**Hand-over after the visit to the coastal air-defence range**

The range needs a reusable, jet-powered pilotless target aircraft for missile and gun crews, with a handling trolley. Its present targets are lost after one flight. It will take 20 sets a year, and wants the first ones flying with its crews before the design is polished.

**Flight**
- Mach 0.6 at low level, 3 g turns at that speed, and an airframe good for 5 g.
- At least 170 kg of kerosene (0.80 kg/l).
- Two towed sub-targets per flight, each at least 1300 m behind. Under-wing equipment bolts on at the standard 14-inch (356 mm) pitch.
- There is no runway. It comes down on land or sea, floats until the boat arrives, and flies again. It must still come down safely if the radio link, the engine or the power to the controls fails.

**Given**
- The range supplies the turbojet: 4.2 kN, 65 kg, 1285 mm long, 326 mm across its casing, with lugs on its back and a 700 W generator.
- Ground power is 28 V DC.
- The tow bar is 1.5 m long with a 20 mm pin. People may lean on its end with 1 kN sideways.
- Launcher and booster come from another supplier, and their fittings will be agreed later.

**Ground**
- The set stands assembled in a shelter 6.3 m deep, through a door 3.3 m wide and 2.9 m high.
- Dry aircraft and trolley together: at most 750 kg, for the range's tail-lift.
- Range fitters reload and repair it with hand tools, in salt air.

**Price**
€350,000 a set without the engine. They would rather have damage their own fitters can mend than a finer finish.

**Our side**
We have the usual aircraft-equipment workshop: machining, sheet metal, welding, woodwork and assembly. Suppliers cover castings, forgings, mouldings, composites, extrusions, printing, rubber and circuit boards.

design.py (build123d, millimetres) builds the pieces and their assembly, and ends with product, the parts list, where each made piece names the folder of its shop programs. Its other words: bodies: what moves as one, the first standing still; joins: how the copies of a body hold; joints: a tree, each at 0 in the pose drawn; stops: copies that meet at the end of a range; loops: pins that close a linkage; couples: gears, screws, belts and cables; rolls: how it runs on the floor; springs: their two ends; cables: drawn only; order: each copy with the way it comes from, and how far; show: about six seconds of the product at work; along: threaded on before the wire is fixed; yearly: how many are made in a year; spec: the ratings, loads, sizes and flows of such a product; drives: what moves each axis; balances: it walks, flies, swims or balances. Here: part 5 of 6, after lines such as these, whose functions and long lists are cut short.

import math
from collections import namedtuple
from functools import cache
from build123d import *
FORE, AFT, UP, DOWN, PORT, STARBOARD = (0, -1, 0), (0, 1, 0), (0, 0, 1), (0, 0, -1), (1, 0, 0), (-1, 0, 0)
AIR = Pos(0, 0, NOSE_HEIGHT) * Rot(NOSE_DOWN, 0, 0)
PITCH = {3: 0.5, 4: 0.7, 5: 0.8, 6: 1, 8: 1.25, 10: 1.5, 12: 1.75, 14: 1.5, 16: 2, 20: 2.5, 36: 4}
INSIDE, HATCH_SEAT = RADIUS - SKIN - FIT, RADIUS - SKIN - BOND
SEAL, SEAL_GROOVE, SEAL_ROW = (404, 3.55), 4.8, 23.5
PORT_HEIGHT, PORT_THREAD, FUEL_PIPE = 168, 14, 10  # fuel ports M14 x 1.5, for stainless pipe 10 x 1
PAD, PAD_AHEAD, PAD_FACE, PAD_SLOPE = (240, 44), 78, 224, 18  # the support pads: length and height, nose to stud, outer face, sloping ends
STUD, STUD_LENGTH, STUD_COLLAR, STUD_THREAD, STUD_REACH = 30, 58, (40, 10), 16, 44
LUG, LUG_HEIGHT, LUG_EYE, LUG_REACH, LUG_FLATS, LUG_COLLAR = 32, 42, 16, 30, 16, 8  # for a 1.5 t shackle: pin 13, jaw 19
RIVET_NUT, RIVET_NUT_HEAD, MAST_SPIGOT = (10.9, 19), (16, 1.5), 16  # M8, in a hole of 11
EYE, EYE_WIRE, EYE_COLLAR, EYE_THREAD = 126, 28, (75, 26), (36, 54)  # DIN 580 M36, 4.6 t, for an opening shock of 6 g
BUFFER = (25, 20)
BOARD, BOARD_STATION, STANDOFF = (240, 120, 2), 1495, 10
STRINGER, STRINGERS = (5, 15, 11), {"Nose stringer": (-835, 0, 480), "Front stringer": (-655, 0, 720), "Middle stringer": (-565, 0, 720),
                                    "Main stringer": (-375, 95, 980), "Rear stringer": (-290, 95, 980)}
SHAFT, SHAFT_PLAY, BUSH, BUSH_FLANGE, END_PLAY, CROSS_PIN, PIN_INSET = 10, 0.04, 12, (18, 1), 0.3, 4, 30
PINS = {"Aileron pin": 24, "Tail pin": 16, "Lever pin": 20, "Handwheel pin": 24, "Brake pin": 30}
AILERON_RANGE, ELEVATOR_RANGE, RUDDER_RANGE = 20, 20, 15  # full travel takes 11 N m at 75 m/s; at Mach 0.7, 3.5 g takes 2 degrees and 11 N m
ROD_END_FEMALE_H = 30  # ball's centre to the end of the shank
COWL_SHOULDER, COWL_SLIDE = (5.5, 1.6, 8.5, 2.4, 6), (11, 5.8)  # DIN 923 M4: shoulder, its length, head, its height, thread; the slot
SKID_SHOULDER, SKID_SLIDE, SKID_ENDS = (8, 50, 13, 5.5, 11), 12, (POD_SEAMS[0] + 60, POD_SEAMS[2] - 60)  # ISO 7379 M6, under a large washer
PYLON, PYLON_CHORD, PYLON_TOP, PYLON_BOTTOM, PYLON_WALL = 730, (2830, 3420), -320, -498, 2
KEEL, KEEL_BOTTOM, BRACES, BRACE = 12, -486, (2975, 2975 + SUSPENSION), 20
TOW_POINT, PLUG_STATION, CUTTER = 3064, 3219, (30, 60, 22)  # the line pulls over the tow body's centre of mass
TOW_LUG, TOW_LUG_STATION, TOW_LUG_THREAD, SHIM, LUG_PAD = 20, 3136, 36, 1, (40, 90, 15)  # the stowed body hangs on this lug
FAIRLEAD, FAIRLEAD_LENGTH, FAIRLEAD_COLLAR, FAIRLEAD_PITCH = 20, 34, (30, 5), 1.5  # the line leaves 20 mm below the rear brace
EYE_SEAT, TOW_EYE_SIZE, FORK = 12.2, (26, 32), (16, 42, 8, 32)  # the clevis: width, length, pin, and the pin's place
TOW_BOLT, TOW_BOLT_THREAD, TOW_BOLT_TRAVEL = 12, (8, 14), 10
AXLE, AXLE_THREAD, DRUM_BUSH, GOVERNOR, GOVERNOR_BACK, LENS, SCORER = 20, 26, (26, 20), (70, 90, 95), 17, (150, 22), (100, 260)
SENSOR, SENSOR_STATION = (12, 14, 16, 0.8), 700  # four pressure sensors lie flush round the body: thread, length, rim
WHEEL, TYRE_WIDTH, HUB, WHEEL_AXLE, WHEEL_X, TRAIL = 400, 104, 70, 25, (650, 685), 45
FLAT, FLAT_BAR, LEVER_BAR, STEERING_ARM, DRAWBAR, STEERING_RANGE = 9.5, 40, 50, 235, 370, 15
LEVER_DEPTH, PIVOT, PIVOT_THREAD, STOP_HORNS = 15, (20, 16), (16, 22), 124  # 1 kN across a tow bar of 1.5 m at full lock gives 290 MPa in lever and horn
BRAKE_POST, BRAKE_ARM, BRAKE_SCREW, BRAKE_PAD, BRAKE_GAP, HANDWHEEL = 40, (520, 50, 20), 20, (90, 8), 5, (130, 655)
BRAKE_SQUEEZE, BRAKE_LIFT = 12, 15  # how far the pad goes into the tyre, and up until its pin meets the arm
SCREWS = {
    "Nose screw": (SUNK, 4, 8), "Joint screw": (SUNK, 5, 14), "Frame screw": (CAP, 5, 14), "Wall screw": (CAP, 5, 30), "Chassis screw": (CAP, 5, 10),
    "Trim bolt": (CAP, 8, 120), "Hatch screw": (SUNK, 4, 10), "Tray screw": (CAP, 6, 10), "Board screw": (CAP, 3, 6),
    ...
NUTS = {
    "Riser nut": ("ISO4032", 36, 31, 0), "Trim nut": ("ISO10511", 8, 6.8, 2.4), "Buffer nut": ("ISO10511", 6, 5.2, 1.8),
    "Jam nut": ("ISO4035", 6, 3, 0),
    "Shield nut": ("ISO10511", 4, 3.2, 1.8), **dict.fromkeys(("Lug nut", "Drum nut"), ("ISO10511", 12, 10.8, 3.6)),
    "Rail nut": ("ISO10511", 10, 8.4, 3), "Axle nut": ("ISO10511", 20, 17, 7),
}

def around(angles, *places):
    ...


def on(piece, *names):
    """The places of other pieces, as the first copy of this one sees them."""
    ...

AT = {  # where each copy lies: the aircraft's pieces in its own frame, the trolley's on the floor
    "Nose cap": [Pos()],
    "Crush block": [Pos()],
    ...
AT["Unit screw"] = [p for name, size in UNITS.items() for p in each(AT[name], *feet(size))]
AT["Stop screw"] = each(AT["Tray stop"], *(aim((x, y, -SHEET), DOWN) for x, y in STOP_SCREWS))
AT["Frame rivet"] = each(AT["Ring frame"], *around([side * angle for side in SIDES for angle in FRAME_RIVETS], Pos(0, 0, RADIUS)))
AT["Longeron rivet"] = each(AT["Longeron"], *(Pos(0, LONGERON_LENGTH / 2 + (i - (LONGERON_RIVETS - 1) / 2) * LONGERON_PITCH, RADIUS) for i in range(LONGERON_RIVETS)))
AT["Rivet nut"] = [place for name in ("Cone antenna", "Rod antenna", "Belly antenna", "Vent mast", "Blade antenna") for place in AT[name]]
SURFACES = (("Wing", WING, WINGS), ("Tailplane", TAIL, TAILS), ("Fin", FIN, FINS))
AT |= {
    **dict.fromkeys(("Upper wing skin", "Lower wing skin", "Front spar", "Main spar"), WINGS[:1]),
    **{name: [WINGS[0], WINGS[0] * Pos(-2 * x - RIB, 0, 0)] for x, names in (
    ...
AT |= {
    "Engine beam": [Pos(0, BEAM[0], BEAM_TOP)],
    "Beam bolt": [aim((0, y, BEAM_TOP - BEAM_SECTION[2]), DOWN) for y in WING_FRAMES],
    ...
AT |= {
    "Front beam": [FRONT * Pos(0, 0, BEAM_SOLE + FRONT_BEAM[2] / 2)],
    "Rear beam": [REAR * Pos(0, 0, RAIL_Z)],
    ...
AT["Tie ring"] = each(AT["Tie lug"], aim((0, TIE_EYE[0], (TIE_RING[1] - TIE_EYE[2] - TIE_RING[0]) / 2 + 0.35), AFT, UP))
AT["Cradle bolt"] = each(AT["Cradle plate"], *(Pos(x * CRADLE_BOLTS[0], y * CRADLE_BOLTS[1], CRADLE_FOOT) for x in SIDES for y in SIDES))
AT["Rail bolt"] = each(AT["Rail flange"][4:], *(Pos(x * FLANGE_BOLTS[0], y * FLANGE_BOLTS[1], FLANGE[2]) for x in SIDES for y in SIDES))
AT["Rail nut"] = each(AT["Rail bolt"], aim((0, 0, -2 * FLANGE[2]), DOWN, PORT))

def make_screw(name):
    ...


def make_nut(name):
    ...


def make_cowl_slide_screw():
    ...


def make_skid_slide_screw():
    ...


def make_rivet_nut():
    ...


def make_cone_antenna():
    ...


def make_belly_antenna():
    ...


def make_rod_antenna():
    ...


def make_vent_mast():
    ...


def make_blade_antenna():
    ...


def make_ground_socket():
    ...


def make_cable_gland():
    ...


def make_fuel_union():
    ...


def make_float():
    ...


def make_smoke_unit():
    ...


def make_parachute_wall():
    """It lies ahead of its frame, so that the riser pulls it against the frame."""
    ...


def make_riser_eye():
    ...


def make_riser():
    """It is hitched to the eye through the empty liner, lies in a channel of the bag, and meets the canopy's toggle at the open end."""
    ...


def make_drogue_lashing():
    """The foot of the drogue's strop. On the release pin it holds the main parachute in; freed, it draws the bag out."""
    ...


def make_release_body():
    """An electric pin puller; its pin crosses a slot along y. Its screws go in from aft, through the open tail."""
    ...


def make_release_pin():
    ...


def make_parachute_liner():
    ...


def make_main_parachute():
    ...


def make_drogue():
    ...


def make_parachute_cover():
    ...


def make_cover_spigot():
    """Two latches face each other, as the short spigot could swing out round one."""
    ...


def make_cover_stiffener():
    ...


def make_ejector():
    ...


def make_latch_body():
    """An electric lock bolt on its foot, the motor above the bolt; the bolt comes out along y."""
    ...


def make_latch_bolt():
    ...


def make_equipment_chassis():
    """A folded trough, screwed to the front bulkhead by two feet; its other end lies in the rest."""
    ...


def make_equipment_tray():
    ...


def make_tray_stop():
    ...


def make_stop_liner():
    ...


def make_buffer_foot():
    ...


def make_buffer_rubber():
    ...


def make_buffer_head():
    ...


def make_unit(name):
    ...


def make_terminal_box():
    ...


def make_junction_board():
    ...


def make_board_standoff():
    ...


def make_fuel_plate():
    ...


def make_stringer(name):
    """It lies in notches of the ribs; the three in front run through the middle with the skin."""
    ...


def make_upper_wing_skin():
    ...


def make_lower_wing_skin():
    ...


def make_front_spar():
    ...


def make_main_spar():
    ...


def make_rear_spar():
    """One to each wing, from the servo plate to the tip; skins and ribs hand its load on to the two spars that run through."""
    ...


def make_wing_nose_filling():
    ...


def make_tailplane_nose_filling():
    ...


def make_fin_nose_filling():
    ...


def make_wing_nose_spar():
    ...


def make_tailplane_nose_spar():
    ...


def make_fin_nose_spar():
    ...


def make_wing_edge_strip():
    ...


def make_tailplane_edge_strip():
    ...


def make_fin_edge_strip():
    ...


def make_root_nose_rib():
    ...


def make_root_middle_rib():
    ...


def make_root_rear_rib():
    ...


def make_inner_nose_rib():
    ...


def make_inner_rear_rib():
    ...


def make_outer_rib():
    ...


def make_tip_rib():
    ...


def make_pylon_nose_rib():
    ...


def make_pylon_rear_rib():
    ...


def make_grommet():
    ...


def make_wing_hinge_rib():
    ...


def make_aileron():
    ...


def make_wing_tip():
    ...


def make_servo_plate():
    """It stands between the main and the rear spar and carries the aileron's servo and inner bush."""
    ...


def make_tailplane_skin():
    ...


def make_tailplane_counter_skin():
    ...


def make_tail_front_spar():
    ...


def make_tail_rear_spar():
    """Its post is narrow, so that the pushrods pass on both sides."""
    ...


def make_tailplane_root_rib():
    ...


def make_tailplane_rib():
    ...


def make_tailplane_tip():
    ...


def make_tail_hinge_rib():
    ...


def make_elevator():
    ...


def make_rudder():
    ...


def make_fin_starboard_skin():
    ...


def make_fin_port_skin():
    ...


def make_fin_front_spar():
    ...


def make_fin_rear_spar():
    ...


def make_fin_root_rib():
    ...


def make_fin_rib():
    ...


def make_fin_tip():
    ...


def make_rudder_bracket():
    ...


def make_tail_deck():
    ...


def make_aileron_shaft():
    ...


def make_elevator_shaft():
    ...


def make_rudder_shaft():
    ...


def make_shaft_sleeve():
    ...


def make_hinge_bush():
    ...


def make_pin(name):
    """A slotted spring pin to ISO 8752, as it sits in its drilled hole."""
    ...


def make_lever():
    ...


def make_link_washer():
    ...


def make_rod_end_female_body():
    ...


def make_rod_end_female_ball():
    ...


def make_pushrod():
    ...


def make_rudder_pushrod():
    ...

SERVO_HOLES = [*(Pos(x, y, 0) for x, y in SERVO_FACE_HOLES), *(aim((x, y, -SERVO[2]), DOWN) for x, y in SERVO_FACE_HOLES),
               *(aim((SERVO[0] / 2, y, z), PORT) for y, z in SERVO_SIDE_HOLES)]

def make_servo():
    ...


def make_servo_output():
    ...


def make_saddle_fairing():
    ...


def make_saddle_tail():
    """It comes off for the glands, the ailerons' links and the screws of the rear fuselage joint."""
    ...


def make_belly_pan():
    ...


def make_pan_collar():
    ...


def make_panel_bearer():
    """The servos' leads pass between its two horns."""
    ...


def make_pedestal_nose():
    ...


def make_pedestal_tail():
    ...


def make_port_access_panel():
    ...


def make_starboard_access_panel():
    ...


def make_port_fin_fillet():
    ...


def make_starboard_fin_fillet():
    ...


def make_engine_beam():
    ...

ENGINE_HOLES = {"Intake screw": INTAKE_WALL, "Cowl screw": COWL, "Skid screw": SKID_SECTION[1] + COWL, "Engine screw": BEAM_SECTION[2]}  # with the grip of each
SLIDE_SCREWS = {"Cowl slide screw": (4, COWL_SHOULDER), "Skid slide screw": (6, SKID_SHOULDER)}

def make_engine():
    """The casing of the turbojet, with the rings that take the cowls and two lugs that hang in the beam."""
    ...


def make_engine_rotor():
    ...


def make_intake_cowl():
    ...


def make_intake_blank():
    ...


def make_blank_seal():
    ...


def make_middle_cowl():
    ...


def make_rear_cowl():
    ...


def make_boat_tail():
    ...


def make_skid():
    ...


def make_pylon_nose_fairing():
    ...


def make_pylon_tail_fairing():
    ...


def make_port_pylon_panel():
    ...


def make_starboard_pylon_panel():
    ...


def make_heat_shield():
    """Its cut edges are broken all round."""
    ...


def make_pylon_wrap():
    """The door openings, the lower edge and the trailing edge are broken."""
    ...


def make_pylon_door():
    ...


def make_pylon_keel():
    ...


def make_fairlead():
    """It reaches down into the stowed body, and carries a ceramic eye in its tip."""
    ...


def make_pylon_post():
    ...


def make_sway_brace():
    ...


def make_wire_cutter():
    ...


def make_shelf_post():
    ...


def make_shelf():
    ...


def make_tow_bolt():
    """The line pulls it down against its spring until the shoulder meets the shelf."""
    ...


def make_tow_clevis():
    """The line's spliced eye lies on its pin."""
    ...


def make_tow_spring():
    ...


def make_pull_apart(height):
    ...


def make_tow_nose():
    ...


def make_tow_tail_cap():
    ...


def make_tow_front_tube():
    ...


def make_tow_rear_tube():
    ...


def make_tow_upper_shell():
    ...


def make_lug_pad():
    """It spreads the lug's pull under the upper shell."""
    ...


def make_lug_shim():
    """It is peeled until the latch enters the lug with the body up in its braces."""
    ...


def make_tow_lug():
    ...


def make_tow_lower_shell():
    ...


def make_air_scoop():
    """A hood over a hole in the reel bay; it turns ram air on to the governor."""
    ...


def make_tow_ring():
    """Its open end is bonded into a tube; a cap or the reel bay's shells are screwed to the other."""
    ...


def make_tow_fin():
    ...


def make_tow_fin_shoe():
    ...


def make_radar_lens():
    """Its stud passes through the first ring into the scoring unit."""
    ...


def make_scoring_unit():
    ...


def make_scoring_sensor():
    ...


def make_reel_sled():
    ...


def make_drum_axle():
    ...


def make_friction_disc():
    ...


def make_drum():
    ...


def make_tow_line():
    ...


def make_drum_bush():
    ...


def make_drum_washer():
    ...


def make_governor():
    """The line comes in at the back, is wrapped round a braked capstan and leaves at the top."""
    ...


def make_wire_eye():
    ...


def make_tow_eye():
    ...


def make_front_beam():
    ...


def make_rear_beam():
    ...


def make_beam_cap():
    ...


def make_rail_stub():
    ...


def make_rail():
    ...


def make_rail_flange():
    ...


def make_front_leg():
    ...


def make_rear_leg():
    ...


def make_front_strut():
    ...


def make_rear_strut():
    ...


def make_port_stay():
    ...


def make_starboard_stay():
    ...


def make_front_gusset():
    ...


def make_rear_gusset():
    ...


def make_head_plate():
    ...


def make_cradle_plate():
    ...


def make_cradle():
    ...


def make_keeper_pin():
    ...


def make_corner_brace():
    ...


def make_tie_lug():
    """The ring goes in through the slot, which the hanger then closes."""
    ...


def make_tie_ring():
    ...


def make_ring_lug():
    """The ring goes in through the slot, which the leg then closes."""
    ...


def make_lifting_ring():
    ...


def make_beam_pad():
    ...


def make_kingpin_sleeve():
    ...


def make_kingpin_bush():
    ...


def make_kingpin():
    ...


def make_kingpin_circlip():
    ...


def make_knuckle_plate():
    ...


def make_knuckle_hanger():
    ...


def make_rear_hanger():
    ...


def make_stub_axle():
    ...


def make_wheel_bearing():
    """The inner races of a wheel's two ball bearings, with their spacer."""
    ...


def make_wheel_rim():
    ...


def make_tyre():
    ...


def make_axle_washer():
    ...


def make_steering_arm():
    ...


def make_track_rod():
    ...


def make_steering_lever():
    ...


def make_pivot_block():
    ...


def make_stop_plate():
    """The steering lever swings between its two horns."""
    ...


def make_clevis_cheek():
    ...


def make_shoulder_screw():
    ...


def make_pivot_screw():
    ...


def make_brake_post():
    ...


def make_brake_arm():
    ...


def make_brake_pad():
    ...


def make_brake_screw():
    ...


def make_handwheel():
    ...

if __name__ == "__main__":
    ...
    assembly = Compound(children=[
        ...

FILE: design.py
        *[AIR * place * make_cone_antenna() for place in AT["Cone antenna"]],  # Cone antenna
        *[AIR * place * make_rod_antenna() for place in AT["Rod antenna"]],  # Rod antenna
        *[AIR * place * make_belly_antenna() for place in AT["Belly antenna"]],  # Belly antenna
        *[AIR * place * make_vent_mast() for place in AT["Vent mast"]],  # Vent mast
        *[AIR * place * make_blade_antenna() for place in AT["Blade antenna"]],  # Blade antenna
        *[AIR * place * make_ground_socket() for place in AT["Ground socket"]],  # Ground socket
        *[AIR * place * make_cable_gland() for place in AT["Cable gland"]],  # Cable gland
        *[AIR * place * make_fuel_union() for place in AT["Fuel union"]],  # Fuel union
        *[AIR * place * make_float() for place in AT["Float"]],  # Float
        *[AIR * place * make_smoke_unit() for place in AT["Smoke unit"]],  # Smoke unit
        *[AIR * place * make_parachute_wall() for place in AT["Parachute wall"]],  # Parachute wall
        *[AIR * place * make_riser_eye() for place in AT["Riser eye"]],  # Riser eye
        *[AIR * place * make_riser() for place in AT["Riser"]],  # Riser
        *[AIR * place * make_nut("Riser nut") for place in AT["Riser nut"]],  # Riser nut
        *[AIR * place * make_parachute_liner() for place in AT["Parachute liner"]],  # Parachute liner
        *[AIR * place * make_main_parachute() for place in AT["Main parachute"]],  # Main parachute
        *[AIR * place * make_release_body() for place in AT["Release body"]],  # Release body
        *[AIR * place * make_release_pin() for place in AT["Release pin"]],  # Release pin
        *[AIR * place * make_screw("Release screw") for place in AT["Release screw"]],  # Release screw
        *[AIR * place * make_drogue_lashing() for place in AT["Drogue lashing"]],  # Drogue lashing
        *[AIR * place * make_parachute_cover() for place in AT["Parachute cover"]],  # Parachute cover
        *[AIR * place * make_drogue() for place in AT["Drogue"]],  # Drogue
        *[AIR * place * make_cover_spigot() for place in AT["Cover spigot"]],  # Cover spigot
        *[AIR * place * make_cover_stiffener() for place in AT["Cover stiffener"]],  # Cover stiffener
        *[AIR * place * make_ejector() for place in AT["Ejector"]],  # Ejector
        *[AIR * place * make_screw("Frame screw") for place in AT["Frame screw"]],  # Frame screw
        *[AIR * place * make_screw("Wall screw") for place in AT["Wall screw"]],  # Wall screw
        *[AIR * place * make_equipment_chassis() for place in AT["Equipment chassis"]],  # Equipment chassis
        *[AIR * place * make_screw("Chassis screw") for place in AT["Chassis screw"]],  # Chassis screw
        *[AIR * place * make_equipment_tray() for place in AT["Equipment tray"]],  # Equipment tray
        *[AIR * place * make_buffer_foot() for place in AT["Buffer foot"]],  # Buffer foot
        *[AIR * place * make_buffer_rubber() for place in AT["Buffer rubber"]],  # Buffer rubber
        *[AIR * place * make_buffer_head() for place in AT["Buffer head"]],  # Buffer head
        *[AIR * place * make_nut("Buffer nut") for place in AT["Buffer nut"]],  # Buffer nut
        *[AIR * place * make_screw("Tray screw") for place in AT["Tray screw"]],  # Tray screw
        *[AIR * place * make_tray_stop() for place in AT["Tray stop"]],  # Tray stop
        *[AIR * place * make_stop_liner() for place in AT["Stop liner"]],  # Stop liner
        *[AIR * place * make_screw("Stop screw") for place in AT["Stop screw"]],  # Stop screw
        *[AIR * place * make_unit("Battery") for place in AT["Battery"]],  # Battery
        *[AIR * place * make_unit("Autopilot") for place in AT["Autopilot"]],  # Autopilot
        *[AIR * place * make_unit("Gyro unit") for place in AT["Gyro unit"]],  # Gyro unit
        *[AIR * place * make_unit("Receiver") for place in AT["Receiver"]],  # Receiver
        *[AIR * place * make_unit("Transmitter") for place in AT["Transmitter"]],  # Transmitter
        *[AIR * place * make_junction_board() for place in AT["Junction board"]],  # Junction board
        *[AIR * place * make_board_standoff() for place in AT["Board standoff"]],  # Board standoff
        *[AIR * place * make_screw("Board screw") for place in AT["Board screw"]],  # Board screw
        *[AIR * place * make_fuel_plate() for place in AT["Fuel plate"]],  # Fuel plate
        *[AIR * place * make_screw("Fuel plate screw") for place in AT["Fuel plate screw"]],  # Fuel plate screw
        *[AIR * place * make_terminal_box() for place in AT["Terminal box"]],  # Terminal box
        *[AIR * place * make_unit("Fuel pump") for place in AT["Fuel pump"]],  # Fuel pump
        *[AIR * place * make_unit("Fuel filter") for place in AT["Fuel filter"]],  # Fuel filter
        *[AIR * place * make_unit("Fuel valve") for place in AT["Fuel valve"]],  # Fuel valve
        *[AIR * place * make_unit("Beacon") for place in AT["Beacon"]],  # Beacon
        *[AIR * place * make_unit("Engine controller") for place in AT["Engine controller"]],  # Engine controller
        *[AIR * place * make_screw("Unit screw") for place in AT["Unit screw"]],  # Unit screw
        *[AIR * place * make_rivet_nut() for place in AT["Rivet nut"]],  # Rivet nut
        *[AIR * place * make_upper_wing_skin() for place in AT["Upper wing skin"]],  # Upper wing skin
        *[AIR * place * make_lower_wing_skin() for place in AT["Lower wing skin"]],  # Lower wing skin
        *[AIR * place * make_front_spar() for place in AT["Front spar"]],  # Front spar
        *[AIR * place * make_main_spar() for place in AT["Main spar"]],  # Main spar
        *[AIR * place * make_rear_spar() for place in AT["Rear spar"]],  # Rear spar
        *[AIR * place * make_stringer("Nose stringer") for place in AT["Nose stringer"]],  # Nose stringer
        *[AIR * place * make_stringer("Front stringer") for place in AT["Front stringer"]],  # Front stringer
        *[AIR * place * make_stringer("Middle stringer") for place in AT["Middle stringer"]],  # Middle stringer
        *[AIR * place * make_stringer("Main stringer") for place in AT["Main stringer"]],  # Main stringer
        *[AIR * place * make_stringer("Rear stringer") for place in AT["Rear stringer"]],  # Rear stringer
        *[AIR * place * make_root_nose_rib() for place in AT["Root nose rib"]],  # Root nose rib
        *[AIR * place * make_root_middle_rib() for place in AT["Root middle rib"]],  # Root middle rib
        *[AIR * place * make_root_rear_rib() for place in AT["Root rear rib"]],  # Root rear rib
        *[AIR * place * make_inner_nose_rib() for place in AT["Inner nose rib"]],  # Inner nose rib
        *[AIR * place * make_inner_rear_rib() for place in AT["Inner rear rib"]],  # Inner rear rib
        *[AIR * place * make_outer_rib() for place in AT["Outer rib"]],  # Outer rib
        *[AIR * place * make_tip_rib() for place in AT["Tip rib"]],  # Tip rib
        *[AIR * place * make_wing_nose_spar() for place in AT["Wing nose spar"]],  # Wing nose spar
        *[AIR * place * make_tailplane_nose_spar() for place in AT["Tailplane nose spar"]],  # Tailplane nose spar
        *[AIR * place * make_fin_nose_spar() for place in AT["Fin nose spar"]],  # Fin nose spar
        *[AIR * place * make_wing_nose_filling() for place in AT["Wing nose filling"]],  # Wing nose filling
        *[AIR * place * make_tailplane_nose_filling() for place in AT["Tailplane nose filling"]],  # Tailplane nose filling
        *[AIR * place * make_fin_nose_filling() for place in AT["Fin nose filling"]],  # Fin nose filling
        *[AIR * place * make_wing_edge_strip() for place in AT["Wing edge strip"]],  # Wing edge strip
        *[AIR * place * make_tailplane_edge_strip() for place in AT["Tailplane edge strip"]],  # Tailplane edge strip
        *[AIR * place * make_fin_edge_strip() for place in AT["Fin edge strip"]],  # Fin edge strip
        *[AIR * place * make_shaft_sleeve() for place in AT["Shaft sleeve"]],  # Shaft sleeve
        *[AIR * place * make_wing_tip() for place in AT["Wing tip"]],  # Wing tip
        *[AIR * place * make_pylon_nose_rib() for place in AT["Pylon nose rib"]],  # Pylon nose rib
        *[AIR * place * make_pylon_rear_rib() for place in AT["Pylon rear rib"]],  # Pylon rear rib
        *[AIR * place * make_grommet() for place in AT["Grommet"]],  # Grommet
        *[AIR * place * make_wing_hinge_rib() for place in AT["Wing hinge rib"]],  # Wing hinge rib
        *[AIR * place * make_aileron() for place in AT["Aileron"]],  # Aileron
        *[AIR * place * make_aileron_shaft() for place in AT["Aileron shaft"]],  # Aileron shaft
        *[AIR * place * make_servo_plate() for place in AT["Servo plate"]],  # Servo plate
        *[AIR * place * make_screw("Servo plate screw") for place in AT["Servo plate screw"]],  # Servo plate screw
        *[AIR * place * make_screw("Wing bolt") for place in AT["Wing bolt"]],  # Wing bolt
        *[AIR * place * make_tailplane_skin() for place in AT["Tailplane skin"]],  # Tailplane skin
        *[AIR * place * make_tailplane_counter_skin() for place in AT["Tailplane counter skin"]],  # Tailplane counter skin
        *[AIR * place * make_tailplane_root_rib() for place in AT["Tailplane root rib"]],  # Tailplane root rib
        *[AIR * place * make_tailplane_rib() for place in AT["Tailplane rib"]],  # Tailplane rib
        *[AIR * place * make_tailplane_tip() for place in AT["Tailplane tip"]],  # Tailplane tip
        *[AIR * place * make_tail_front_spar() for place in AT["Tail front spar"]],  # Tail front spar
        *[AIR * place * make_tail_rear_spar() for place in AT["Tail rear spar"]],  # Tail rear spar
        *[AIR * place * make_fin_starboard_skin() for place in AT["Fin starboard skin"]],  # Fin starboard skin
        *[AIR * place * make_fin_port_skin() for place in AT["Fin port skin"]],  # Fin port skin
        *[AIR * place * make_fin_front_spar() for place in AT["Fin front spar"]],  # Fin front spar
        *[AIR * place * make_fin_rear_spar() for place in AT["Fin rear spar"]],  # Fin rear spar
        *[AIR * place * make_fin_root_rib() for place in AT["Fin root rib"]],  # Fin root rib
        *[AIR * place * make_fin_rib() for place in AT["Fin rib"]],  # Fin rib
        *[AIR * place * make_fin_tip() for place in AT["Fin tip"]],  # Fin tip
        *[AIR * place * make_screw("Tip screw") for place in AT["Tip screw"]],  # Tip screw
        *[AIR * place * make_tail_hinge_rib() for place in AT["Tail hinge rib"]],  # Tail hinge rib
        *[AIR * place * make_elevator() for place in AT["Elevator"]],  # Elevator
        *[AIR * place * make_elevator_shaft() for place in AT["Elevator shaft"]],  # Elevator shaft
        *[AIR * place * make_rudder() for place in AT["Rudder"]],  # Rudder
        *[AIR * place * make_rudder_shaft() for place in AT["Rudder shaft"]],  # Rudder shaft
        *[AIR * place * make_rudder_bracket() for place in AT["Rudder bracket"]],  # Rudder bracket
        *[AIR * place * make_screw("Bracket screw") for place in AT["Bracket screw"]],  # Bracket screw
        *[AIR * place * make_screw("Tail bolt") for place in AT["Tail bolt"]],  # Tail bolt
        *[AIR * place * make_screw("Fin bolt") for place in AT["Fin bolt"]],  # Fin bolt
        *[AIR * place * make_tail_deck() for place in AT["Tail deck"]],  # Tail deck
        *[AIR * place * make_screw("Deck screw") for place in AT["Deck screw"]],  # Deck screw
        *[AIR * place * make_hinge_bush() for place in AT["Hinge bush"]],  # Hinge bush
        *[AIR * place * make_pin("Aileron pin") for place in AT["Aileron pin"]],  # Aileron pin
        *[AIR * place * make_pin("Tail pin") for place in AT["Tail pin"]],  # Tail pin
        *[AIR * place * make_servo() for place in AT["Servo"]],  # Servo
        *[AIR * place * make_servo_output() for place in AT["Servo output"]],  # Servo output
        *[AIR * place * make_screw("Servo screw") for place in AT["Servo screw"]],  # Servo screw
        *[AIR * place * make_lever() for place in AT["Lever"]],  # Lever
        *[AIR * place * make_pin("Lever pin") for place in AT["Lever pin"]],  # Lever pin
        *[AIR * place * make_link_washer() for place in AT["Link washer"]],  # Link washer
        *[AIR * place * make_screw("Link screw") for place in AT["Link screw"]],  # Link screw
        *[AIR * place * make_rod_end_female_ball() for place in AT["Rod end ball"]],  # Rod end ball
        *[AIR * place * make_rod_end_female_body() for place in AT["Rod end"]],  # Rod end
        *[AIR * place * make_nut("Jam nut") for place in AT["Jam nut"]],  # Jam nut
        *[AIR * place * make_pushrod() for place in AT["Pushrod"]],  # Pushrod
        *[AIR * place * make_rudder_pushrod() for place in AT["Rudder pushrod"]],  # Rudder pushrod
        *[AIR * place * make_saddle_fairing() for place in AT["Saddle fairing"]],  # Saddle fairing
        *[AIR * place * make_belly_pan() for place in AT["Belly pan"]],  # Belly pan
        *[AIR * place * make_saddle_tail() for place in AT["Saddle tail"]],  # Saddle tail
        *[AIR * place * make_screw("Saddle screw") for place in AT["Saddle screw"]],  # Saddle screw
        *[AIR * place * make_pan_collar() for place in AT["Pan collar"]],  # Pan collar
        *[AIR * place * make_pedestal_nose() for place in AT["Pedestal nose"]],  # Pedestal nose
        *[AIR * place * make_pedestal_tail() for place in AT["Pedestal tail"]],  # Pedestal tail
        *[AIR * place * make_panel_bearer() for place in AT["Panel bearer"]],  # Panel bearer
        *[AIR * place * make_port_access_panel() for place in AT["Port access panel"]],  # Port access panel
        *[AIR * place * make_starboard_access_panel() for place in AT["Starboard access panel"]],  # Starboard access panel
        *[AIR * place * make_port_fin_fillet() for place in AT["Port fin fillet"]],  # Port fin fillet
        *[AIR * place * make_starboard_fin_fillet() for place in AT["Starboard fin fillet"]],  # Starboard fin fillet
        *[AIR * place * make_screw("Access screw") for place in AT["Access screw"]],  # Access screw
        *[AIR * place * make_engine_beam() for place in AT["Engine beam"]],  # Engine beam
        *[AIR * place * make_screw("Beam bolt") for place in AT["Beam bolt"]],  # Beam bolt
        *[AIR * place * make_screw("Engine screw") for place in AT["Engine screw"]],  # Engine screw
        *[AIR * place * make_engine() for place in AT["Engine"]],  # Engine
        *[AIR * place * make_engine_rotor() for place in AT["Engine rotor"]],  # Engine rotor
        *[AIR * place * make_intake_cowl() for place in AT["Intake cowl"]],  # Intake cowl
        *[AIR * place * make_middle_cowl() for place in AT["Middle cowl"]],  # Middle cowl
        *[AIR * place * make_rear_cowl() for place in AT["Rear cowl"]],  # Rear cowl
        *[AIR * place * make_skid() for place in AT["Skid"]],  # Skid
        *[AIR * place * make_boat_tail() for place in AT["Boat tail"]],  # Boat tail
        *[AIR * place * make_intake_blank() for place in AT["Intake blank"]],  # Intake blank
        *[AIR * place * make_blank_seal() for place in AT["Blank seal"]],  # Blank seal
        *[AIR * place * make_screw("Intake screw") for place in AT["Intake screw"]],  # Intake screw
        *[AIR * place * make_screw("Cowl screw") for place in AT["Cowl screw"]],  # Cowl screw
        *[AIR * place * make_screw("Skid screw") for place in AT["Skid screw"]],  # Skid screw
        *[AIR * place * make_cowl_slide_screw() for place in AT["Cowl slide screw"]],  # Cowl slide screw
        *[AIR * place * make_skid_slide_screw() for place in AT["Skid slide screw"]],  # Skid slide screw
        *[AIR * place * make_drum_washer() for place in AT["Skid washer"]],  # Skid washer
        *[AIR * place * make_pylon_nose_fairing() for place in AT["Pylon nose fairing"]],  # Pylon nose fairing
        *[AIR * place * make_pylon_tail_fairing() for place in AT["Pylon tail fairing"]],  # Pylon tail fairing
        *[AIR * place * make_heat_shield() for place in AT["Heat shield"]],  # Heat shield
        *[AIR * place * make_port_pylon_panel() for place in AT["Port pylon panel"]],  # Port pylon panel
        *[AIR * place * make_starboard_pylon_panel() for place in AT["Starboard pylon panel"]],  # Starboard pylon panel
        *[AIR * place * make_screw("Fairing screw") for place in AT["Fairing screw"]],  # Fairing screw
        *[AIR * place * make_screw("Shield screw") for place in AT["Shield screw"]],  # Shield screw
        *[AIR * place * make_nut("Shield nut") for place in AT["Shield nut"]],  # Shield nut
        *[AIR * place * make_pylon_wrap() for place in AT["Pylon wrap"]],  # Pylon wrap
        *[AIR * place * make_pylon_keel() for place in AT["Pylon keel"]],  # Pylon keel
        *[AIR * place * make_pylon_post() for place in AT["Pylon post"]],  # Pylon post
        *[AIR * place * make_screw("Pylon bolt") for place in AT["Pylon bolt"]],  # Pylon bolt
        *[AIR * place * make_sway_brace() for place in AT["Sway brace"]],  # Sway brace
        *[AIR * place * make_screw("Brace screw") for place in AT["Brace screw"]],  # Brace screw
        *[AIR * place * make_wire_cutter() for place in AT["Wire cutter"]],  # Wire cutter
        *[AIR * place * make_screw("Cutter screw") for place in AT["Cutter screw"]],  # Cutter screw
        *[AIR * place * make_shelf_post() for place in AT["Shelf post"]],  # Shelf post
        *[AIR * place * make_shelf() for place in AT["Shelf"]],  # Shelf
        *[AIR * place * make_screw("Shelf screw") for place in AT["Shelf screw"]],  # Shelf screw
        *[AIR * place * make_tow_bolt() for place in AT["Tow bolt"]],  # Tow bolt
        *[AIR * place * make_tow_spring() for place in AT["Tow spring"]],  # Tow spring
        *[AIR * place * make_tow_clevis() for place in AT["Tow clevis"]],  # Tow clevis
        *[AIR * place * make_pylon_door() for place in AT["Pylon door"]],  # Pylon door
        *[AIR * place * make_screw("Door screw") for place in AT["Door screw"]],  # Door screw
        *[AIR * place * make_fairlead() for place in AT["Fairlead"]],  # Fairlead
        *[AIR * place * make_pull_apart(7) for place in AT["Pylon socket"]],  # Pylon socket
        *[AIR * place * make_pull_apart(9) for place in AT["Tow plug"]],  # Tow plug
        *[AIR * place * make_lug_pad() for place in AT["Lug pad"]],  # Lug pad
        *[AIR * place * make_lug_shim() for place in AT["Lug shim"]],  # Lug shim
        *[AIR * place * make_tow_lug() for place in AT["Tow lug"]],  # Tow lug
        *[AIR * place * make_nut("Lug nut") for place in AT["Lug nut"]],  # Lug nut
        *[AIR * place * make_tow_nose() for place in AT["Tow nose"]],  # Tow nose
        *[AIR * place * make_tow_tail_cap() for place in AT["Tow tail cap"]],  # Tow tail cap
        *[AIR * place * make_tow_front_tube() for place in AT["Tow front tube"]],  # Tow front tube
        *[AIR * place * make_tow_rear_tube() for place in AT["Tow rear tube"]],  # Tow rear tube
        *[AIR * place * make_tow_upper_shell() for place in AT["Tow upper shell"]],  # Tow upper shell
        *[AIR * place * make_tow_lower_shell() for place in AT["Tow lower shell"]],  # Tow lower shell
        *[AIR * place * make_tow_ring() for place in AT["Tow ring"]],  # Tow ring
        *[AIR * place * make_screw("Tow screw") for place in AT["Tow screw"]],  # Tow screw
        *[AIR * place * make_tow_fin() for place in AT["Tow fin"]],  # Tow fin
        *[AIR * place * make_tow_fin_shoe() for place in AT["Tow fin shoe"]],  # Tow fin shoe
        *[AIR * place * make_screw("Shoe screw") for place in AT["Shoe screw"]],  # Shoe screw
        *[AIR * place * make_radar_lens() for place in AT["Radar lens"]],  # Radar lens
        *[AIR * place * make_scoring_unit() for place in AT["Scoring unit"]],  # Scoring unit
        *[AIR * place * make_scoring_sensor() for place in AT["Scoring sensor"]],  # Scoring sensor
        *[AIR * place * make_reel_sled() for place in AT["Reel sled"]],  # Reel sled
        *[AIR * place * make_screw("Sled screw") for place in AT["Sled screw"]],  # Sled screw
        *[AIR * place * make_drum_axle() for place in AT["Drum axle"]],  # Drum axle
        *[AIR * place * make_friction_disc() for place in AT["Friction disc"]],  # Friction disc
        *[AIR * place * make_drum() for place in AT["Drum"]],  # Drum
        *[AIR * place * make_tow_line() for place in AT["Tow line"]],  # Tow line
        *[AIR * place * make_drum_bush() for place in AT["Drum bush"]],  # Drum bush
        *[AIR * place * make_nut("Drum nut") for place in AT["Drum nut"]],  # Drum nut
        *[AIR * place * make_drum_washer() for place in AT["Drum washer"]],  # Drum washer
        *[AIR * place * make_screw("Hub screw") for place in AT["Hub screw"]],  # Hub screw
        *[AIR * place * make_governor() for place in AT["Governor"]],  # Governor
        *[AIR * place * make_screw("Governor screw") for place in AT["Governor screw"]],  # Governor screw
        *[AIR * place * make_wire_eye() for place in AT["Wire eye"]],  # Wire eye
        *[AIR * place * make_tow_eye() for place in AT["Tow eye"]],  # Tow eye
        *[AIR * place * make_air_scoop() for place in AT["Air scoop"]],  # Air scoop
        *[AIR * place * make_latch_body() for place in AT["Latch body"]],  # Latch body
        *[AIR * place * make_latch_bolt() for place in AT["Latch bolt"]],  # Latch bolt
        *[AIR * place * make_screw("Latch screw") for place in AT["Latch screw"]],  # Latch screw
        *[place * make_front_beam() for place in AT["Front beam"]],  # Front beam
        *[place * make_rear_beam() for place in AT["Rear beam"]],  # Rear beam
        *[place * make_beam_cap() for place in AT["Beam cap"]],  # Beam cap
        *[place * make_rail_stub() for place in AT["Rail stub"]],  # Rail stub
        *[place * make_rail() for place in AT["Rail"]],  # Rail
        *[place * make_rail_flange() for place in AT["Rail flange"]],  # Rail flange
        *[place * make_front_leg() for place in AT["Front leg"]],  # Front leg
        *[place * make_front_strut() for place in AT["Front strut"]],  # Front strut
        *[place * make_rear_leg() for place in AT["Rear leg"]],  # Rear leg
        *[place * make_rear_strut() for place in AT["Rear strut"]],  # Rear strut
        *[place * make_port_stay() for place in AT["Port stay"]],  # Port stay
        *[place * make_starboard_stay() for place in AT["Starboard stay"]],  # Starboard stay
        *[place * make_front_gusset() for place in AT["Front gusset"]],  # Front gusset
        *[place * make_rear_gusset() for place in AT["Rear gusset"]],  # Rear gusset
        *[place * make_head_plate() for place in AT["Head plate"]],  # Head plate
        *[place * make_cradle() for place in AT["Cradle"]],  # Cradle
        *[place * make_cradle_plate() for place in AT["Cradle plate"]],  # Cradle plate
        *[place * make_screw("Cradle bolt") for place in AT["Cradle bolt"]],  # Cradle bolt
        *[place * make_keeper_pin() for place in AT["Keeper pin"]],  # Keeper pin
        *[place * make_corner_brace() for place in AT["Corner brace"]],  # Corner brace
        *[place * make_tie_lug() for place in AT["Tie lug"]],  # Tie lug
        *[place * make_tie_ring() for place in AT["Tie ring"]],  # Tie ring
        *[place * make_ring_lug() for place in AT["Ring lug"]],  # Ring lug
        *[place * make_lifting_ring() for place in AT["Lifting ring"]],  # Lifting ring
        *[place * make_beam_pad() for place in AT["Beam pad"]],  # Beam pad
        *[place * make_kingpin_sleeve() for place in AT["Kingpin sleeve"]],  # Kingpin sleeve
        *[place * make_kingpin_bush() for place in AT["Kingpin bush"]],  # Kingpin bush
        *[place * make_kingpin() for place in AT["Kingpin"]],  # Kingpin
        *[place * make_kingpin_circlip() for place in AT["Kingpin circlip"]],  # Kingpin circlip
        *[place * make_knuckle_plate() for place in AT["Knuckle plate"]],  # Knuckle plate
        *[place * make_knuckle_hanger() for place in AT["Knuckle hanger"]],  # Knuckle hanger
        *[place * make_rear_hanger() for place in AT["Rear hanger"]],  # Rear hanger
        *[place * make_stub_axle() for place in AT["Stub axle"]],  # Stub axle
        *[place * make_wheel_bearing() for place in AT["Wheel bearing"]],  # Wheel bearing
        *[place * make_wheel_rim() for place in AT["Wheel rim"]],  # Wheel rim
        *[place * make_tyre() for place in AT["Tyre"]],  # Tyre
        *[place * make_axle_washer() for place in AT["Axle washer"]],  # Axle washer
        *[place * make_nut("Axle nut") for place in AT["Axle nut"]],  # Axle nut
        *[place * make_steering_arm() for place in AT["Steering arm"]],  # Steering arm
        *[place * make_track_rod() for place in AT["Track rod"]],  # Track rod
        *[place * make_steering_lever() for place in AT["Steering lever"]],  # Steering lever
        *[place * make_pivot_block() for place in AT["Pivot block"]],  # Pivot block
        *[place * make_stop_plate() for place in AT["Stop plate"]],  # Stop plate
        *[place * make_clevis_cheek() for place in AT["Clevis cheek"]],  # Clevis cheek
        *[place * make_shoulder_screw() for place in AT["Shoulder screw"]],  # Shoulder screw
        *[place * make_pivot_screw() for place in AT["Pivot screw"]],  # Pivot screw
        *[place * make_brake_post() for place in AT["Brake post"]],  # Brake post
        *[place * make_brake_arm() for place in AT["Brake arm"]],  # Brake arm
        *[place * make_brake_pad() for place in AT["Brake pad"]],  # Brake pad
        *[place * make_brake_screw() for place in AT["Brake screw"]],  # Brake screw
        *[place * make_handwheel() for place in AT["Handwheel"]],  # Handwheel
        *[place * make_pin("Handwheel pin") for place in AT["Handwheel pin"]],  # Handwheel pin
        *[place * make_pin("Brake pin") for place in AT["Brake pin"]],  # Brake pin
        *[place * make_screw("Rail bolt") for place in AT["Rail bolt"]],  # Rail bolt
        *[place * make_nut("Rail nut") for place in AT["Rail nut"]],  # Rail nut
    ])


# ---- The product

AIRCRAFT = list(AT)[:list(AT).index("Front beam")]
SIDE_NAMES = ("port", "starboard")
CONTROLS = ("port aileron", "starboard aileron", "elevator", "rudder")


def every(*names):
    return [f"{name}-{i + 1}" for name in names for i in range(len(AT[name]))]


def some(name, *numbers):
    return [f"{name}-{number}" for number in numbers]


def share(i, *names, of=2):
    """The copies that belong to one side, or to one of so many like sets."""
    return [copy for name in names for copy in every(name)[len(AT[name]) * i // of:len(AT[name]) * (i + 1) // of]]


def home(copy):
    name, number = copy.rsplit("-", 1)
    return (AIR if name in AIRCRAFT else Pos()) * AT[name][int(number) - 1]


def spot(point, frame=AIR):
    return [round(c, 4) + 0 for c in (frame * Pos(point)).position]


def way(direction, frame=AIR):
    return [round(c, 6) + 0 for c in (frame * Pos(direction)).position - frame.position]


def made(material, finish, *names):
    return {name: {"folder": name.lower().replace(" ", "_"), "material": material, "finish": finish} for name in names}


def bought(what, material, finish, grams, *threads):
    return {"bought": what, "material": material, "finish": finish, "grams": grams, **({"threads": list(threads)} if threads else {})}


def thread(male, size, start, end, place=Pos(), pitch=None):
    return {"male": male, "d": size, "pitch": pitch or PITCH[size], "from": spot((0, 0, start), place), "to": spot((0, 0, end), place)}


ALLOY, PLATE_ALLOY, SPAR_ALLOY, PROFILE = "aluminium 5052-H32", "aluminium 6061-T6", "aluminium 7075-T6", "aluminium 6063-T6"
STEEL, STRONG_STEEL, STAINLESS = "mild steel S235", "structural steel S355", "stainless steel 304"
ORANGE, CREAM, YELLOW, BLACK, WHITE = "#e8601a paint", "#e9ddc4 paint", "#eda10a paint", "#1b1b1d paint", "#e4ded2 paint"
BARE, BOXED, GREY = "aluminium", "#3a3f44 paint", "#9a9c98 paint"
PRIMED = "#a3a04c paint"  # epoxy primer on anodised 7075
SERVO_NAME = "servo actuator 28 V 70 W, brushless motor, gearbox 300:1, 20 N m, with output potentiometer"
ENGINE_NAME = "turbojet engine 4.2 kN with shaft-driven fuel pump (600 kg/h at 20 bar) and metering unit, generator 28 V 700 W, speed sensor, igniter and air-start union"
LATCH_NAME = "linear actuator lock bolt 28 V 20 W, geared motor and lead screw, stroke 10 mm, 600 N at 10 mm/s, with reversing driver (draw and lock inputs) and limit switches"
RELEASE_NAME = "linear actuator pin puller 28 V 60 W, geared motor and lead screw, stroke 20 mm, 2 kN at 8 mm/s, with reversing driver (draw and lock inputs) and limit switches"
WHEEL_NAME = "pneumatic wheel 4.00-8 6PR with ball bearings, bore 25"
ROD_END_NAME = "female rod end M6, right-hand, bore 6, 6.8 kN"
BUFFER_NAME = "rubber buffer mount 25 x 20 M6, stud 18 mm and tapped hole"
STUD_8, THREAD_LOCK, WITH_LOCK_NUTS = thread(True, 8, 0, -RIVET_NUT[1]), ", thread lock", ("Trim bolt", "Shield screw", "Rail bolt")

PIECES = {
    **made(ALLOY, CREAM, "Nose cap", "Forward shell", "Pylon wrap", "Pylon door"),
    **made(ALLOY, ORANGE, "Tank barrel", "Rear barrel", "Saddle fairing", "Belly pan", "Upper wing skin", "Lower wing skin", "Tank patch",
           "Tailplane skin", "Tailplane counter skin", "Fin starboard skin", "Fin port skin", "Port pylon panel",
           "Starboard pylon panel", "Tow upper shell", "Tow lower shell", "Parachute cover", "Hatch cover", "Saddle tail", "Tank band"),
    **made(ALLOY, BLACK, "Middle cowl"),
    **made(ALLOY, BARE, "Baffle", "Parachute liner", "Cover spigot", "Cover stiffener", "Equipment chassis", "Equipment tray", "Chassis rest", "Hatch frame",
           "Bay plate", "Collector wall"),
    **made(PLATE_ALLOY, BARE, "Bulkhead", "Ring frame", "Longeron", "Conduit", "Fuel plate", "Root nose rib", "Root middle rib",
           "Root rear rib", "Inner nose rib", "Inner rear rib", "Outer rib", "Pylon nose rib", "Pylon rear rib", "Wing hinge rib", "Servo plate",
           "Tailplane root rib", "Tailplane rib", "Fin root rib", "Fin rib", "Tail hinge rib", "Rudder bracket", "Tail deck", "Engine beam", "Pylon keel",
           "Pylon post", "Shelf post", "Shelf", "Tow ring", "Reel sled", "Drum", "Lug pad", "Tip rib", "Wing nose spar", "Tailplane nose spar",
           "Fin nose spar", "Pan collar", "Tray stop", "Panel bearer", *STRINGERS),
    **made(PLATE_ALLOY, ORANGE, "Support pad", "Tow front tube", "Tow rear tube", "Skid"),
    **made(PLATE_ALLOY, CREAM, "Sway brace", "Tow fin", "Tow fin shoe"),
    **made(SPAR_ALLOY, PRIMED, "Front spar", "Main spar", "Rear spar", "Tail front spar", "Tail rear spar", "Fin front spar", "Fin rear spar", "Parachute wall"),
    **made(PROFILE, ORANGE, "Aileron", "Elevator", "Rudder"),
    **made(PROFILE, BARE, "Wing edge strip", "Tailplane edge strip", "Fin edge strip", "Shaft sleeve"),
    **made("PA12", ORANGE, "Wing tip", "Tailplane tip", "Fin tip", "Pedestal nose", "Pedestal tail", "Port access panel", "Starboard access panel",
           "Port fin fillet", "Starboard fin fillet", "Pylon nose fairing", "Pylon tail fairing", "Air scoop"),
    **made("PA12", YELLOW, "Intake cowl", "Intake blank"),
    **made("PA12", CREAM, "Tow nose", "Tow tail cap"),
    **made("foam", "#c9b98a plastic", "Crush block", "Float"),
    **made("rubber NBR", "black rubber", "Hatch gasket"),
    **made(STAINLESS, "stainless steel", "Rear cowl", "Boat tail", "Heat shield", "Lever", "Pushrod", "Rudder pushrod", "Tow bolt", "Tow spring", "Drum axle", "Fairlead"),
    **made("stainless steel 420", "stainless steel", "Aileron shaft", "Elevator shaft", "Rudder shaft"),
    **made("alloy steel 42CrMo4", "zinc steel", "Support stud", "Hoist lug", "Tow lug"),
    **made(STEEL, "zinc steel", "Trim weight"),
    **made(STEEL, WHITE, "Front beam", "Rear beam", "Beam cap", "Rail stub", "Rail", "Rail flange", "Front leg", "Rear leg", "Front strut", "Rear strut",
           "Port stay", "Starboard stay", "Front gusset", "Rear gusset", "Head plate", "Cradle", "Ring lug", "Beam pad", "Kingpin sleeve",
           "Knuckle hanger", "Rear hanger", "Steering arm", "Pivot block", "Clevis cheek", "Brake post", "Brake arm", "Brake pad", "Brake screw",
           "Cradle plate", "Corner brace", "Tie lug"),
    **made(STRONG_STEEL, WHITE, "Kingpin", "Stub axle", "Knuckle plate", "Track rod", "Steering lever", "Stop plate"),

    **{name: {"bought": f"{standard} M{size}x{length}, zinc flake{THREAD_LOCK * (name not in WITH_LOCK_NUTS)}"} for name, (standard, size, length) in SCREWS.items()},
    **{name: {"bought": f"{standard} M{size}{THREAD_LOCK * (name == 'Riser nut')}"} for name, (standard, size, *_) in NUTS.items()},
    **{name: bought(f"slotted spring pin ISO 8752 {CROSS_PIN} x {length}, heavy duty, 11.24 kN", "spring steel", "oiled spring steel", round(0.0588 * length, 2))
       for name, length in PINS.items()},
    "Frame rivet": {**bought("structural blind rivet 6.4, countersunk, sealed, locked stem, aluminium, grip 12 to 16, 6 kN shear", BARE, ORANGE, 2), "set": True},
    "Longeron rivet": {**bought("structural blind rivet 4.8, countersunk, sealed, locked stem, aluminium, grip 6 to 8, 2.4 kN shear", BARE, ORANGE, 1), "set": True},
    "Cowl slide screw": bought("shoulder screw DIN 923 M4, shoulder 5.5 x 1.6, stainless" + THREAD_LOCK, "stainless steel", "stainless steel", 2,
                               thread(True, 4, -COWL_SHOULDER[1], -COWL_SHOULDER[1] - COWL_SHOULDER[4])),
    "Skid slide screw": bought("shoulder screw 8 x 50, M6, ISO 7379, stainless" + THREAD_LOCK, "stainless steel", "stainless steel", 27,
                               thread(True, 6, -SKID_SHOULDER[1], -SKID_SHOULDER[1] - SKID_SHOULDER[4])),
    **{f"{name} nose filling": bought("epoxy resin filled with glass bubbles, 0.7 g/cm3, poured", "epoxy resin", "#c9b98a plastic", grams)
       for (name, _, _), grams in zip(SURFACES, (530, 160, 120))},
    "Stop liner": bought("rubber U-channel 10 inside, wall 3, EPDM 70 shore, 250 long", "rubber EPDM", "black rubber", 38),
    "Link washer": {"bought": "ISO7089 M6"},
    "Axle washer": {"bought": "ISO7089 M20"},
    "Cable gland": {"bought": "GLAND M16"},
    "Joint seal": {"bought": f"ORING {SEAL[0]}x{SEAL[1]}"},
    "Fuel union": bought("bulkhead union DIN 2353 10L, M16x1.5, with sealing ring", "stainless steel", "stainless steel", 75, thread(True, 16, 0, -26, pitch=1.5)),
    "Flap valve": bought("fuel flap check valve, bore 20", "PA6", "black plastic", 4),
    "Air port": bought("flush pressure port 8 mm, hose 4 mm", "stainless steel", "stainless steel", 5),
    "Rivet nut": bought("blind rivet nut M8, flat head, sheet 3-5.5, steel", "steel", "zinc steel", 7.31, thread(False, 8, 8 - RIVET_NUT[1], -RIVET_NUT[1])),
    "Conduit bush": bought("sealing conduit end bush 40 for two cables of 12, plastic", "PA6", "black plastic", 13),
    "Vent valve": bought("tank vent valve with float and 0.2 bar relief, M14x1.5, hose 6 mm", "brass", "brass", 70, thread(True, PORT_THREAD, 0, -10)),
    "Port plug": bought("screw plug DIN 908 M14x1.5 with sealing ring", "stainless steel", "stainless steel", 18, thread(True, PORT_THREAD, 0, -12)),
    "Hose fitting": bought("tank outlet coupling 10L, M14x1.5, with inner tail for hose 8 mm", "stainless steel", "stainless steel", 55, thread(True, PORT_THREAD, 0, -10)),
    "Fuel filler": bought("flush fuel filler with cap, 70 mm", BARE, ORANGE, 260),
    "Cone antenna": bought("cone antenna with 1.5 m lead, stud M8", "PA6", CREAM, 90, STUD_8),
    "Rod antenna": bought("rod antenna with 1.5 m lead, stud M8", "PA6", BLACK, 90, STUD_8),
    "Belly antenna": bought("cone antenna with 1.5 m lead, stud M8", "PA6", BLACK, 90, STUD_8),
    "Blade antenna": bought("blade antenna with 2.5 m lead, stud M8", "PA6", BLACK, 280, STUD_8),
    "Vent mast": bought("fuel vent mast, stud M8", BARE, BLACK, 190, STUD_8),
    "Ground socket": bought("sealed circular socket M16x1.5 with cap", BARE, ORANGE, 70, thread(True, 16, 0, -12, pitch=1.5)),
    "Smoke unit": bought("smoke oil tank 4.5 L with pump 28 V 30 W", BARE, GREY, 4200),
    "Riser eye": bought("eye bolt DIN580 M36, 4600 kg, steel C15E, zinc-plated", "forged steel C15E", "zinc steel", 2400, thread(True, EYE_THREAD[0], 0, -EYE_THREAD[1])),
    "Riser": bought("riser strop 0.45 m with two spliced eyes, aramid cord, 80 kN", "fabric", "cream fabric", 45),
    "Drogue lashing": bought("lashing, aramid cord, 80 kN", "fabric", "cream fabric", 15),
    "Release body": bought(RELEASE_NAME, "stainless steel", BOXED, 750),
    "Release pin": bought(RELEASE_NAME, "stainless steel", "stainless steel", 55),
    "Main parachute": bought("main parachute, packed in its bag", "fabric", "cream fabric", 17000),
    "Drogue": bought("ribbon drogue parachute, drag area 2.8 m2, reefed to 0.55 and 1.35 m2 with line cutters of 6 and 12 s, 6 m strop, packed in its bag", "fabric", "cream fabric", 6000),
    "Ejector": bought("spring plunger 18 x 55, 120 N, stud M5", "stainless steel", "stainless steel", 80, thread(True, 5, 0, -10)),
    "Latch body": bought(LATCH_NAME, BARE, BOXED, 160),
    "Latch bolt": bought(LATCH_NAME, "stainless steel", "stainless steel", 24),
    "Buffer foot": bought(BUFFER_NAME, "zinc steel", "zinc steel", 11.3, thread(True, 6, 0, -18)),
    "Buffer rubber": {**bought(BUFFER_NAME, "rubber, 55 shore a", "black", 8.8), "flexible": True},
    "Buffer head": bought(BUFFER_NAME, "zinc steel", "zinc steel", 8.4, thread(False, 6, BUFFER[1], BUFFER[1] - 6)),
    # Two strings of 20 D cells weigh 6.6 kg, their steel case 2.5 kg, regulator and isolator 0.9 kg
    "Battery": bought("sealed nickel-metal hydride battery 24 V 20 Ah with charge regulator, thermistor and latching isolator", "steel", BOXED, 10000),
    "Autopilot": bought("autopilot unit 28 V 25 W", BARE, BOXED, 3200),
    "Gyro unit": bought("gyro and air data unit 28 V 12 W", BARE, BOXED, 1100),
    "Receiver": bought("command receiver 28 V 8 W", BARE, BOXED, 700),
    "Transmitter": bought("telemetry transmitter 28 V 30 W", BARE, BOXED, 700),
    "Beacon": bought("locator beacon 28 V 5 W", BARE, YELLOW, 600),
    "Terminal box": bought("sealed terminal box, 48 ways", BARE, GREY, 550),
    "Fuel valve": bought("fuel shut-off valve, solenoid, normally closed, 28 V 25 W, bore 8", BARE, BARE, 620),
    "Engine controller": bought("sealed electronic fuel control unit with speed governor, 28 V 15 W", BARE, BOXED, 250),
    "Fuel filter": bought("fuel filter 10 micron", BARE, BARE, 420),
    "Fuel pump": bought("fuel boost pump 28 V 80 W", BARE, BOXED, 1100),
    "Junction board": {"folder": "junction_board", "material": "FR4", "finish": "green"},
    "Board standoff": bought("hexagon standoff M3 x 10, male and female", "brass", "brass", 2, thread(True, 3, 0, -6), thread(False, 3, STANDOFF, STANDOFF - 6)),
    "Grommet": {**bought("rubber grommet 6 x 9 x 3", "rubber", "black rubber", 0.4), "flexible": True},
    "Hinge bush": bought("flanged plain bush 10 x 12 x 10, flange 18, plastic", "filled pa6 with solid lubricant", "dark grey plastic", 0.71),
    "Servo": bought(SERVO_NAME, BARE, BOXED, 620, *(thread(False, 4, 0, -8, place) for place in SERVO_HOLES)),
    "Servo output": bought(SERVO_NAME, "stainless steel", "stainless steel", 40),
    "Rod end": bought(ROD_END_NAME, "zinc steel", "zinc steel", 19.6, thread(False, 6, -ROD_END_FEMALE_H, 12 - ROD_END_FEMALE_H)),
    "Rod end ball": bought(ROD_END_NAME, "bearing steel", "chrome", 5.4),
    "Engine": bought(ENGINE_NAME, "stainless steel", "stainless steel", 50000, *(thread(False, SCREWS[name][1], -lead, -SCREWS[name][2] - 2, place)
                     for name, lead in ENGINE_HOLES.items() for place in on("Engine", name)),
                     *(thread(False, size, -screw[1], -screw[1] - screw[4] - 2, place) for name, (size, screw) in SLIDE_SCREWS.items() for place in on("Engine", name))),
    "Engine rotor": bought(ENGINE_NAME, "stainless steel", "stainless steel", 15000),
    "Blank seal": bought("sponge strip 8 x 5, EPDM foam", "foam", "black rubber", 4),
    "Wire cutter": bought("solenoid line cutter 28 V 40 W", "stainless steel", "stainless steel", 230),
    "Pylon socket": bought("pull-apart socket, 7 pins, M12x1", BARE, BOXED, 15, thread(True, 12, 0, -8, pitch=1)),
    "Tow plug": bought("pull-apart plug, 7 pins, M12x1", BARE, BOXED, 15, thread(True, 12, 0, -8, pitch=1)),
    "Radar lens": bought("passive radar reflector, 150 mm, stud M10 with nylon patch", "PS", GREY, 1100, thread(True, 10, 0, -LENS[1])),
    "Scoring sensor": bought("flush shock-wave pressure sensor, M12x1, sealed, with 0.6 m lead" + THREAD_LOCK, "stainless steel", "stainless steel", 12,
                             thread(True, SENSOR[0], 0, -SENSOR[1], pitch=1)),
    "Scoring unit": bought("acoustic miss-distance scoring unit for four sensors, with its own cells", BARE, BOXED, 3400, thread(False, 10, 0, 15)),
    "Friction disc": bought("friction disc 110 x 30 x 3", "phenolic laminate", "#6b4a2e plastic", 45),
    # The pull grows along the line, to 630, 910 and 1200 N at the three steps' upper ends
    "Tow line": bought("tow line 1500 m, braided PBO fibre, stepped 0.75, 0.9 and 1.05 mm for 1.4, 2.0 and 2.75 kN, spliced eye", "fabric", "cream fabric", 1100),
    "Tow clevis": bought("clevis DIN 71752 G8x16, M8, with spring pin" + THREAD_LOCK, "stainless steel", "stainless steel", 48, thread(False, TOW_BOLT_THREAD[0], 0, FORK[0])),
    "Tow eye": bought("ceramic ring eye 26 x 32 x 8", "ceramic", "white plastic", 12),
    "Drum bush": bought("sintered bush 20 x 26 x 20", "sintered bronze SINT-A50, oil-soaked", "bronze, brass-coloured", 28),
    **dict.fromkeys(("Drum washer", "Skid washer"), bought("large or penny washer ISO7093 M8, 24 x 2, zinc steel", "zinc steel", "zinc steel", 6.23)),
    "Governor": bought("capstan with air-cooled geared centrifugal brake, 500 N at 3 m/s, 1.5 kW", "steel", "zinc steel", 2600),
    "Lug shim": bought("laminated peel shim 12.5 x 20 x 1", "stainless steel", "stainless steel", 1.5),
    "Wire eye": bought("ceramic wire eye 4 x 12 x 8", "ceramic", "white plastic", 4),
    "Lifting ring": bought("welded round ring 10 x 60", "steel", WHITE, 135),
    "Tie ring": bought("welded round ring 8 x 84", "steel", WHITE, 114),
    "Keeper pin": bought("detent pin 10 x 80 with ring, stainless, 47 kN double shear", "stainless steel", "stainless steel", 66),
    "Pivot screw": bought("shoulder screw 20 x 16, M16, ISO 7379, 12.9" + THREAD_LOCK, "alloy steel 12.9", "blackened steel", 140, thread(True, PIVOT_THREAD[0], -4, -PIVOT_THREAD[1])),
    "Kingpin bush": bought("flanged composite bush 35 x 39 x 26, flange 47", "mild steel strip with sintered bronze and PTFE lining", "tin-plated steel", 53.44),
    "Kingpin circlip": {**bought("shaft circlip DIN 471 35 x 1.5, groove 33 x 1.6", "spring steel", "blackened spring steel", 4.07), "flexible": True},
    "Shoulder screw": bought("shoulder screw 10 x 10, M8, ISO 7379, 12.9" + THREAD_LOCK, "alloy steel 12.9", "blackened steel", 20.4, thread(True, 8, -2.8, -13)),
    "Wheel bearing": bought(WHEEL_NAME, "bearing steel", "steel", 290),
    "Wheel rim": bought(WHEEL_NAME, "steel", WHITE, 2600),
    "Tyre": bought(WHEEL_NAME, "rubber", "black rubber", 2900),
    "Handwheel": bought("disc handwheel 130, bore 14", BARE, BLACK, 380),
}
PIECES["Ring frame"]["threads"] = [thread(False, STUD_THREAD, 0, PAD_FACE - INSIDE - STUD_REACH - 3, place) for place in around((90, -90), Pos(0, 0, INSIDE))]
PIECES["Support stud"]["threads"] = [thread(True, STUD_THREAD, -4, -STUD_REACH)]
PIECES["Hoist lug"]["threads"] = [thread(True, STUD_THREAD, -4, -LUG_REACH)]
PIECES["Tow lug"]["threads"] = [thread(True, 12, -3.5, -TOW_LUG_THREAD)]
PIECES["Drum axle"]["threads"] = [thread(True, 12, -3.5, -AXLE_THREAD)]
PIECES["Fairlead"]["threads"] = [thread(True, FAIRLEAD, -2 * FAIRLEAD_PITCH, 0.5 - KEEL, pitch=FAIRLEAD_PITCH)]
PIECES["Pylon keel"]["threads"] = [thread(False, FAIRLEAD, 0, KEEL, Pos(0, TOW_POINT - PYLON_CHORD[0], 0), FAIRLEAD_PITCH)]
PIECES["Brake arm"]["threads"] = [thread(False, BRAKE_SCREW, 0, BRAKE_ARM[2])]
PIECES["Brake screw"]["threads"] = [thread(True, BRAKE_SCREW, 70, HANDWHEEL[1] - WHEEL - BRAKE_GAP - BRAKE_PAD[1] - 27)]

LINK = ("Lever", "Lever pin", "Link washer", "Link screw", "Rod end ball")
RODS = every("Pushrod", "Rudder pushrod")
SHAFTS = every("Aileron shaft", "Elevator shaft", "Rudder shaft")
FLAPS = [*(share(i, "Aileron", "Aileron pin") + share(i, "Shaft sleeve", of=5) for i in (0, 1)),
         every("Elevator") + some("Tail pin", 1, 2, 3, 4) + some("Shaft sleeve", 5, 6, 7, 8), every("Rudder") + some("Tail pin", 5, 6) + some("Shaft sleeve", 9, 10)]
DRUM_PARTS = ("Drum", "Tow line", "Drum bush")
LATCHES = ("port tow latch", "starboard tow latch", "lower cover latch", "upper cover latch")
TOW_PARTS = ("Tow plug", "Tow nose", "Tow tail cap", "Tow front tube", "Tow rear tube", "Tow upper shell", "Tow lower shell", "Tow ring", "Tow screw", "Tow fin",
             "Tow fin shoe", "Shoe screw", "Radar lens", "Scoring unit", "Scoring sensor", "Reel sled", "Sled screw", "Drum axle", "Friction disc",
             "Drum nut", "Drum washer", "Hub screw", "Governor", "Governor screw", "Tow lug", "Lug shim", "Lug pad", "Lug nut", "Tow eye", "Air scoop")
KEEPERS = [f"{side} {end} keeper" for end in ("front", "rear") for side in SIDE_NAMES]
AXLE_PARTS = ("Stub axle", "Wheel bearing", "Axle washer", "Axle nut")
WHEELS = [f"{side} {end} wheel" for end in ("front", "rear") for side in SIDE_NAMES]
MOVING = {
    **{name: [*FLAPS[i], SHAFTS[i], *share(2 * i + 1, *LINK, of=8)] for i, name in enumerate(CONTROLS)},
    **{f"{name} crank": [f"Servo output-{i + 1}", *share(2 * i, *LINK, of=8)] for i, name in enumerate(CONTROLS)},
    **{f"{name} link": [RODS[i], *share(i, "Rod end", "Jam nut", of=4)] for i, name in enumerate(CONTROLS)},
    "engine rotor": every("Engine rotor"),
    "intake blank": every("Intake blank", "Blank seal"),
    "parachute cover": every("Parachute cover", "Drogue", "Cover spigot", "Cover stiffener"),
    **{name: some("Latch bolt", i) for i, name in enumerate(LATCHES, 1)},
    "drogue release": every("Release pin"),
    **{name: some("Keeper pin", i) for i, name in enumerate(KEEPERS, 1)},
    **{f"{side} {name}": copies for i, side in enumerate(SIDE_NAMES) for name, copies in {
        "tow bolt": share(i, "Tow bolt", "Tow clevis"),
        "tow body": share(i, *TOW_PARTS),
        "reel": share(i, *DRUM_PARTS),
        "knuckle": share(i, "Kingpin", "Kingpin circlip", "Knuckle plate", "Knuckle hanger", "Steering arm") + share(i, *AXLE_PARTS, of=4) + some("Shoulder screw", i + 1),
        "brake": share(i, "Brake pad", "Brake screw", "Handwheel", "Handwheel pin", "Brake pin")}.items()},
    "track rod": every("Track rod"),
    "steering lever": every("Steering lever", "Clevis cheek") + some("Shoulder screw", 3),
    **{name: share(i, "Wheel rim", "Tyre", of=4) for i, name in enumerate(WHEELS)},
}
BODIES = {"trolley": every("Front beam"), "aircraft": [c for c in every(*AIRCRAFT) if not any(c in copies for copies in MOVING.values())], **MOVING}


def joint(name, kind, parent, copy, axis=UP, at=(0, 0, 0), moves=None, **more):
    """A joint on an axis of one of its copies."""
    return {"name": name, "type": kind, "on": parent, "moves": moves or name, "at": spot(at, home(copy)), "axis": way(axis, home(copy)), **more}


def pivot(bodies, copy):
    return {"between": bodies, "at": spot((0, 0, 0), home(copy)), "axis": way(UP, home(copy))}


RANGES = (AILERON_RANGE, AILERON_RANGE, ELEVATOR_RANGE, RUDDER_RANGE)
LOCK, BRAKE_TURNS = [-STEERING_RANGE, STEERING_RANGE], [360 * lift / PITCH[BRAKE_SCREW] for lift in (-BRAKE_GAP - BRAKE_SQUEEZE, BRAKE_LIFT)]
HOIST_LIFT = 600
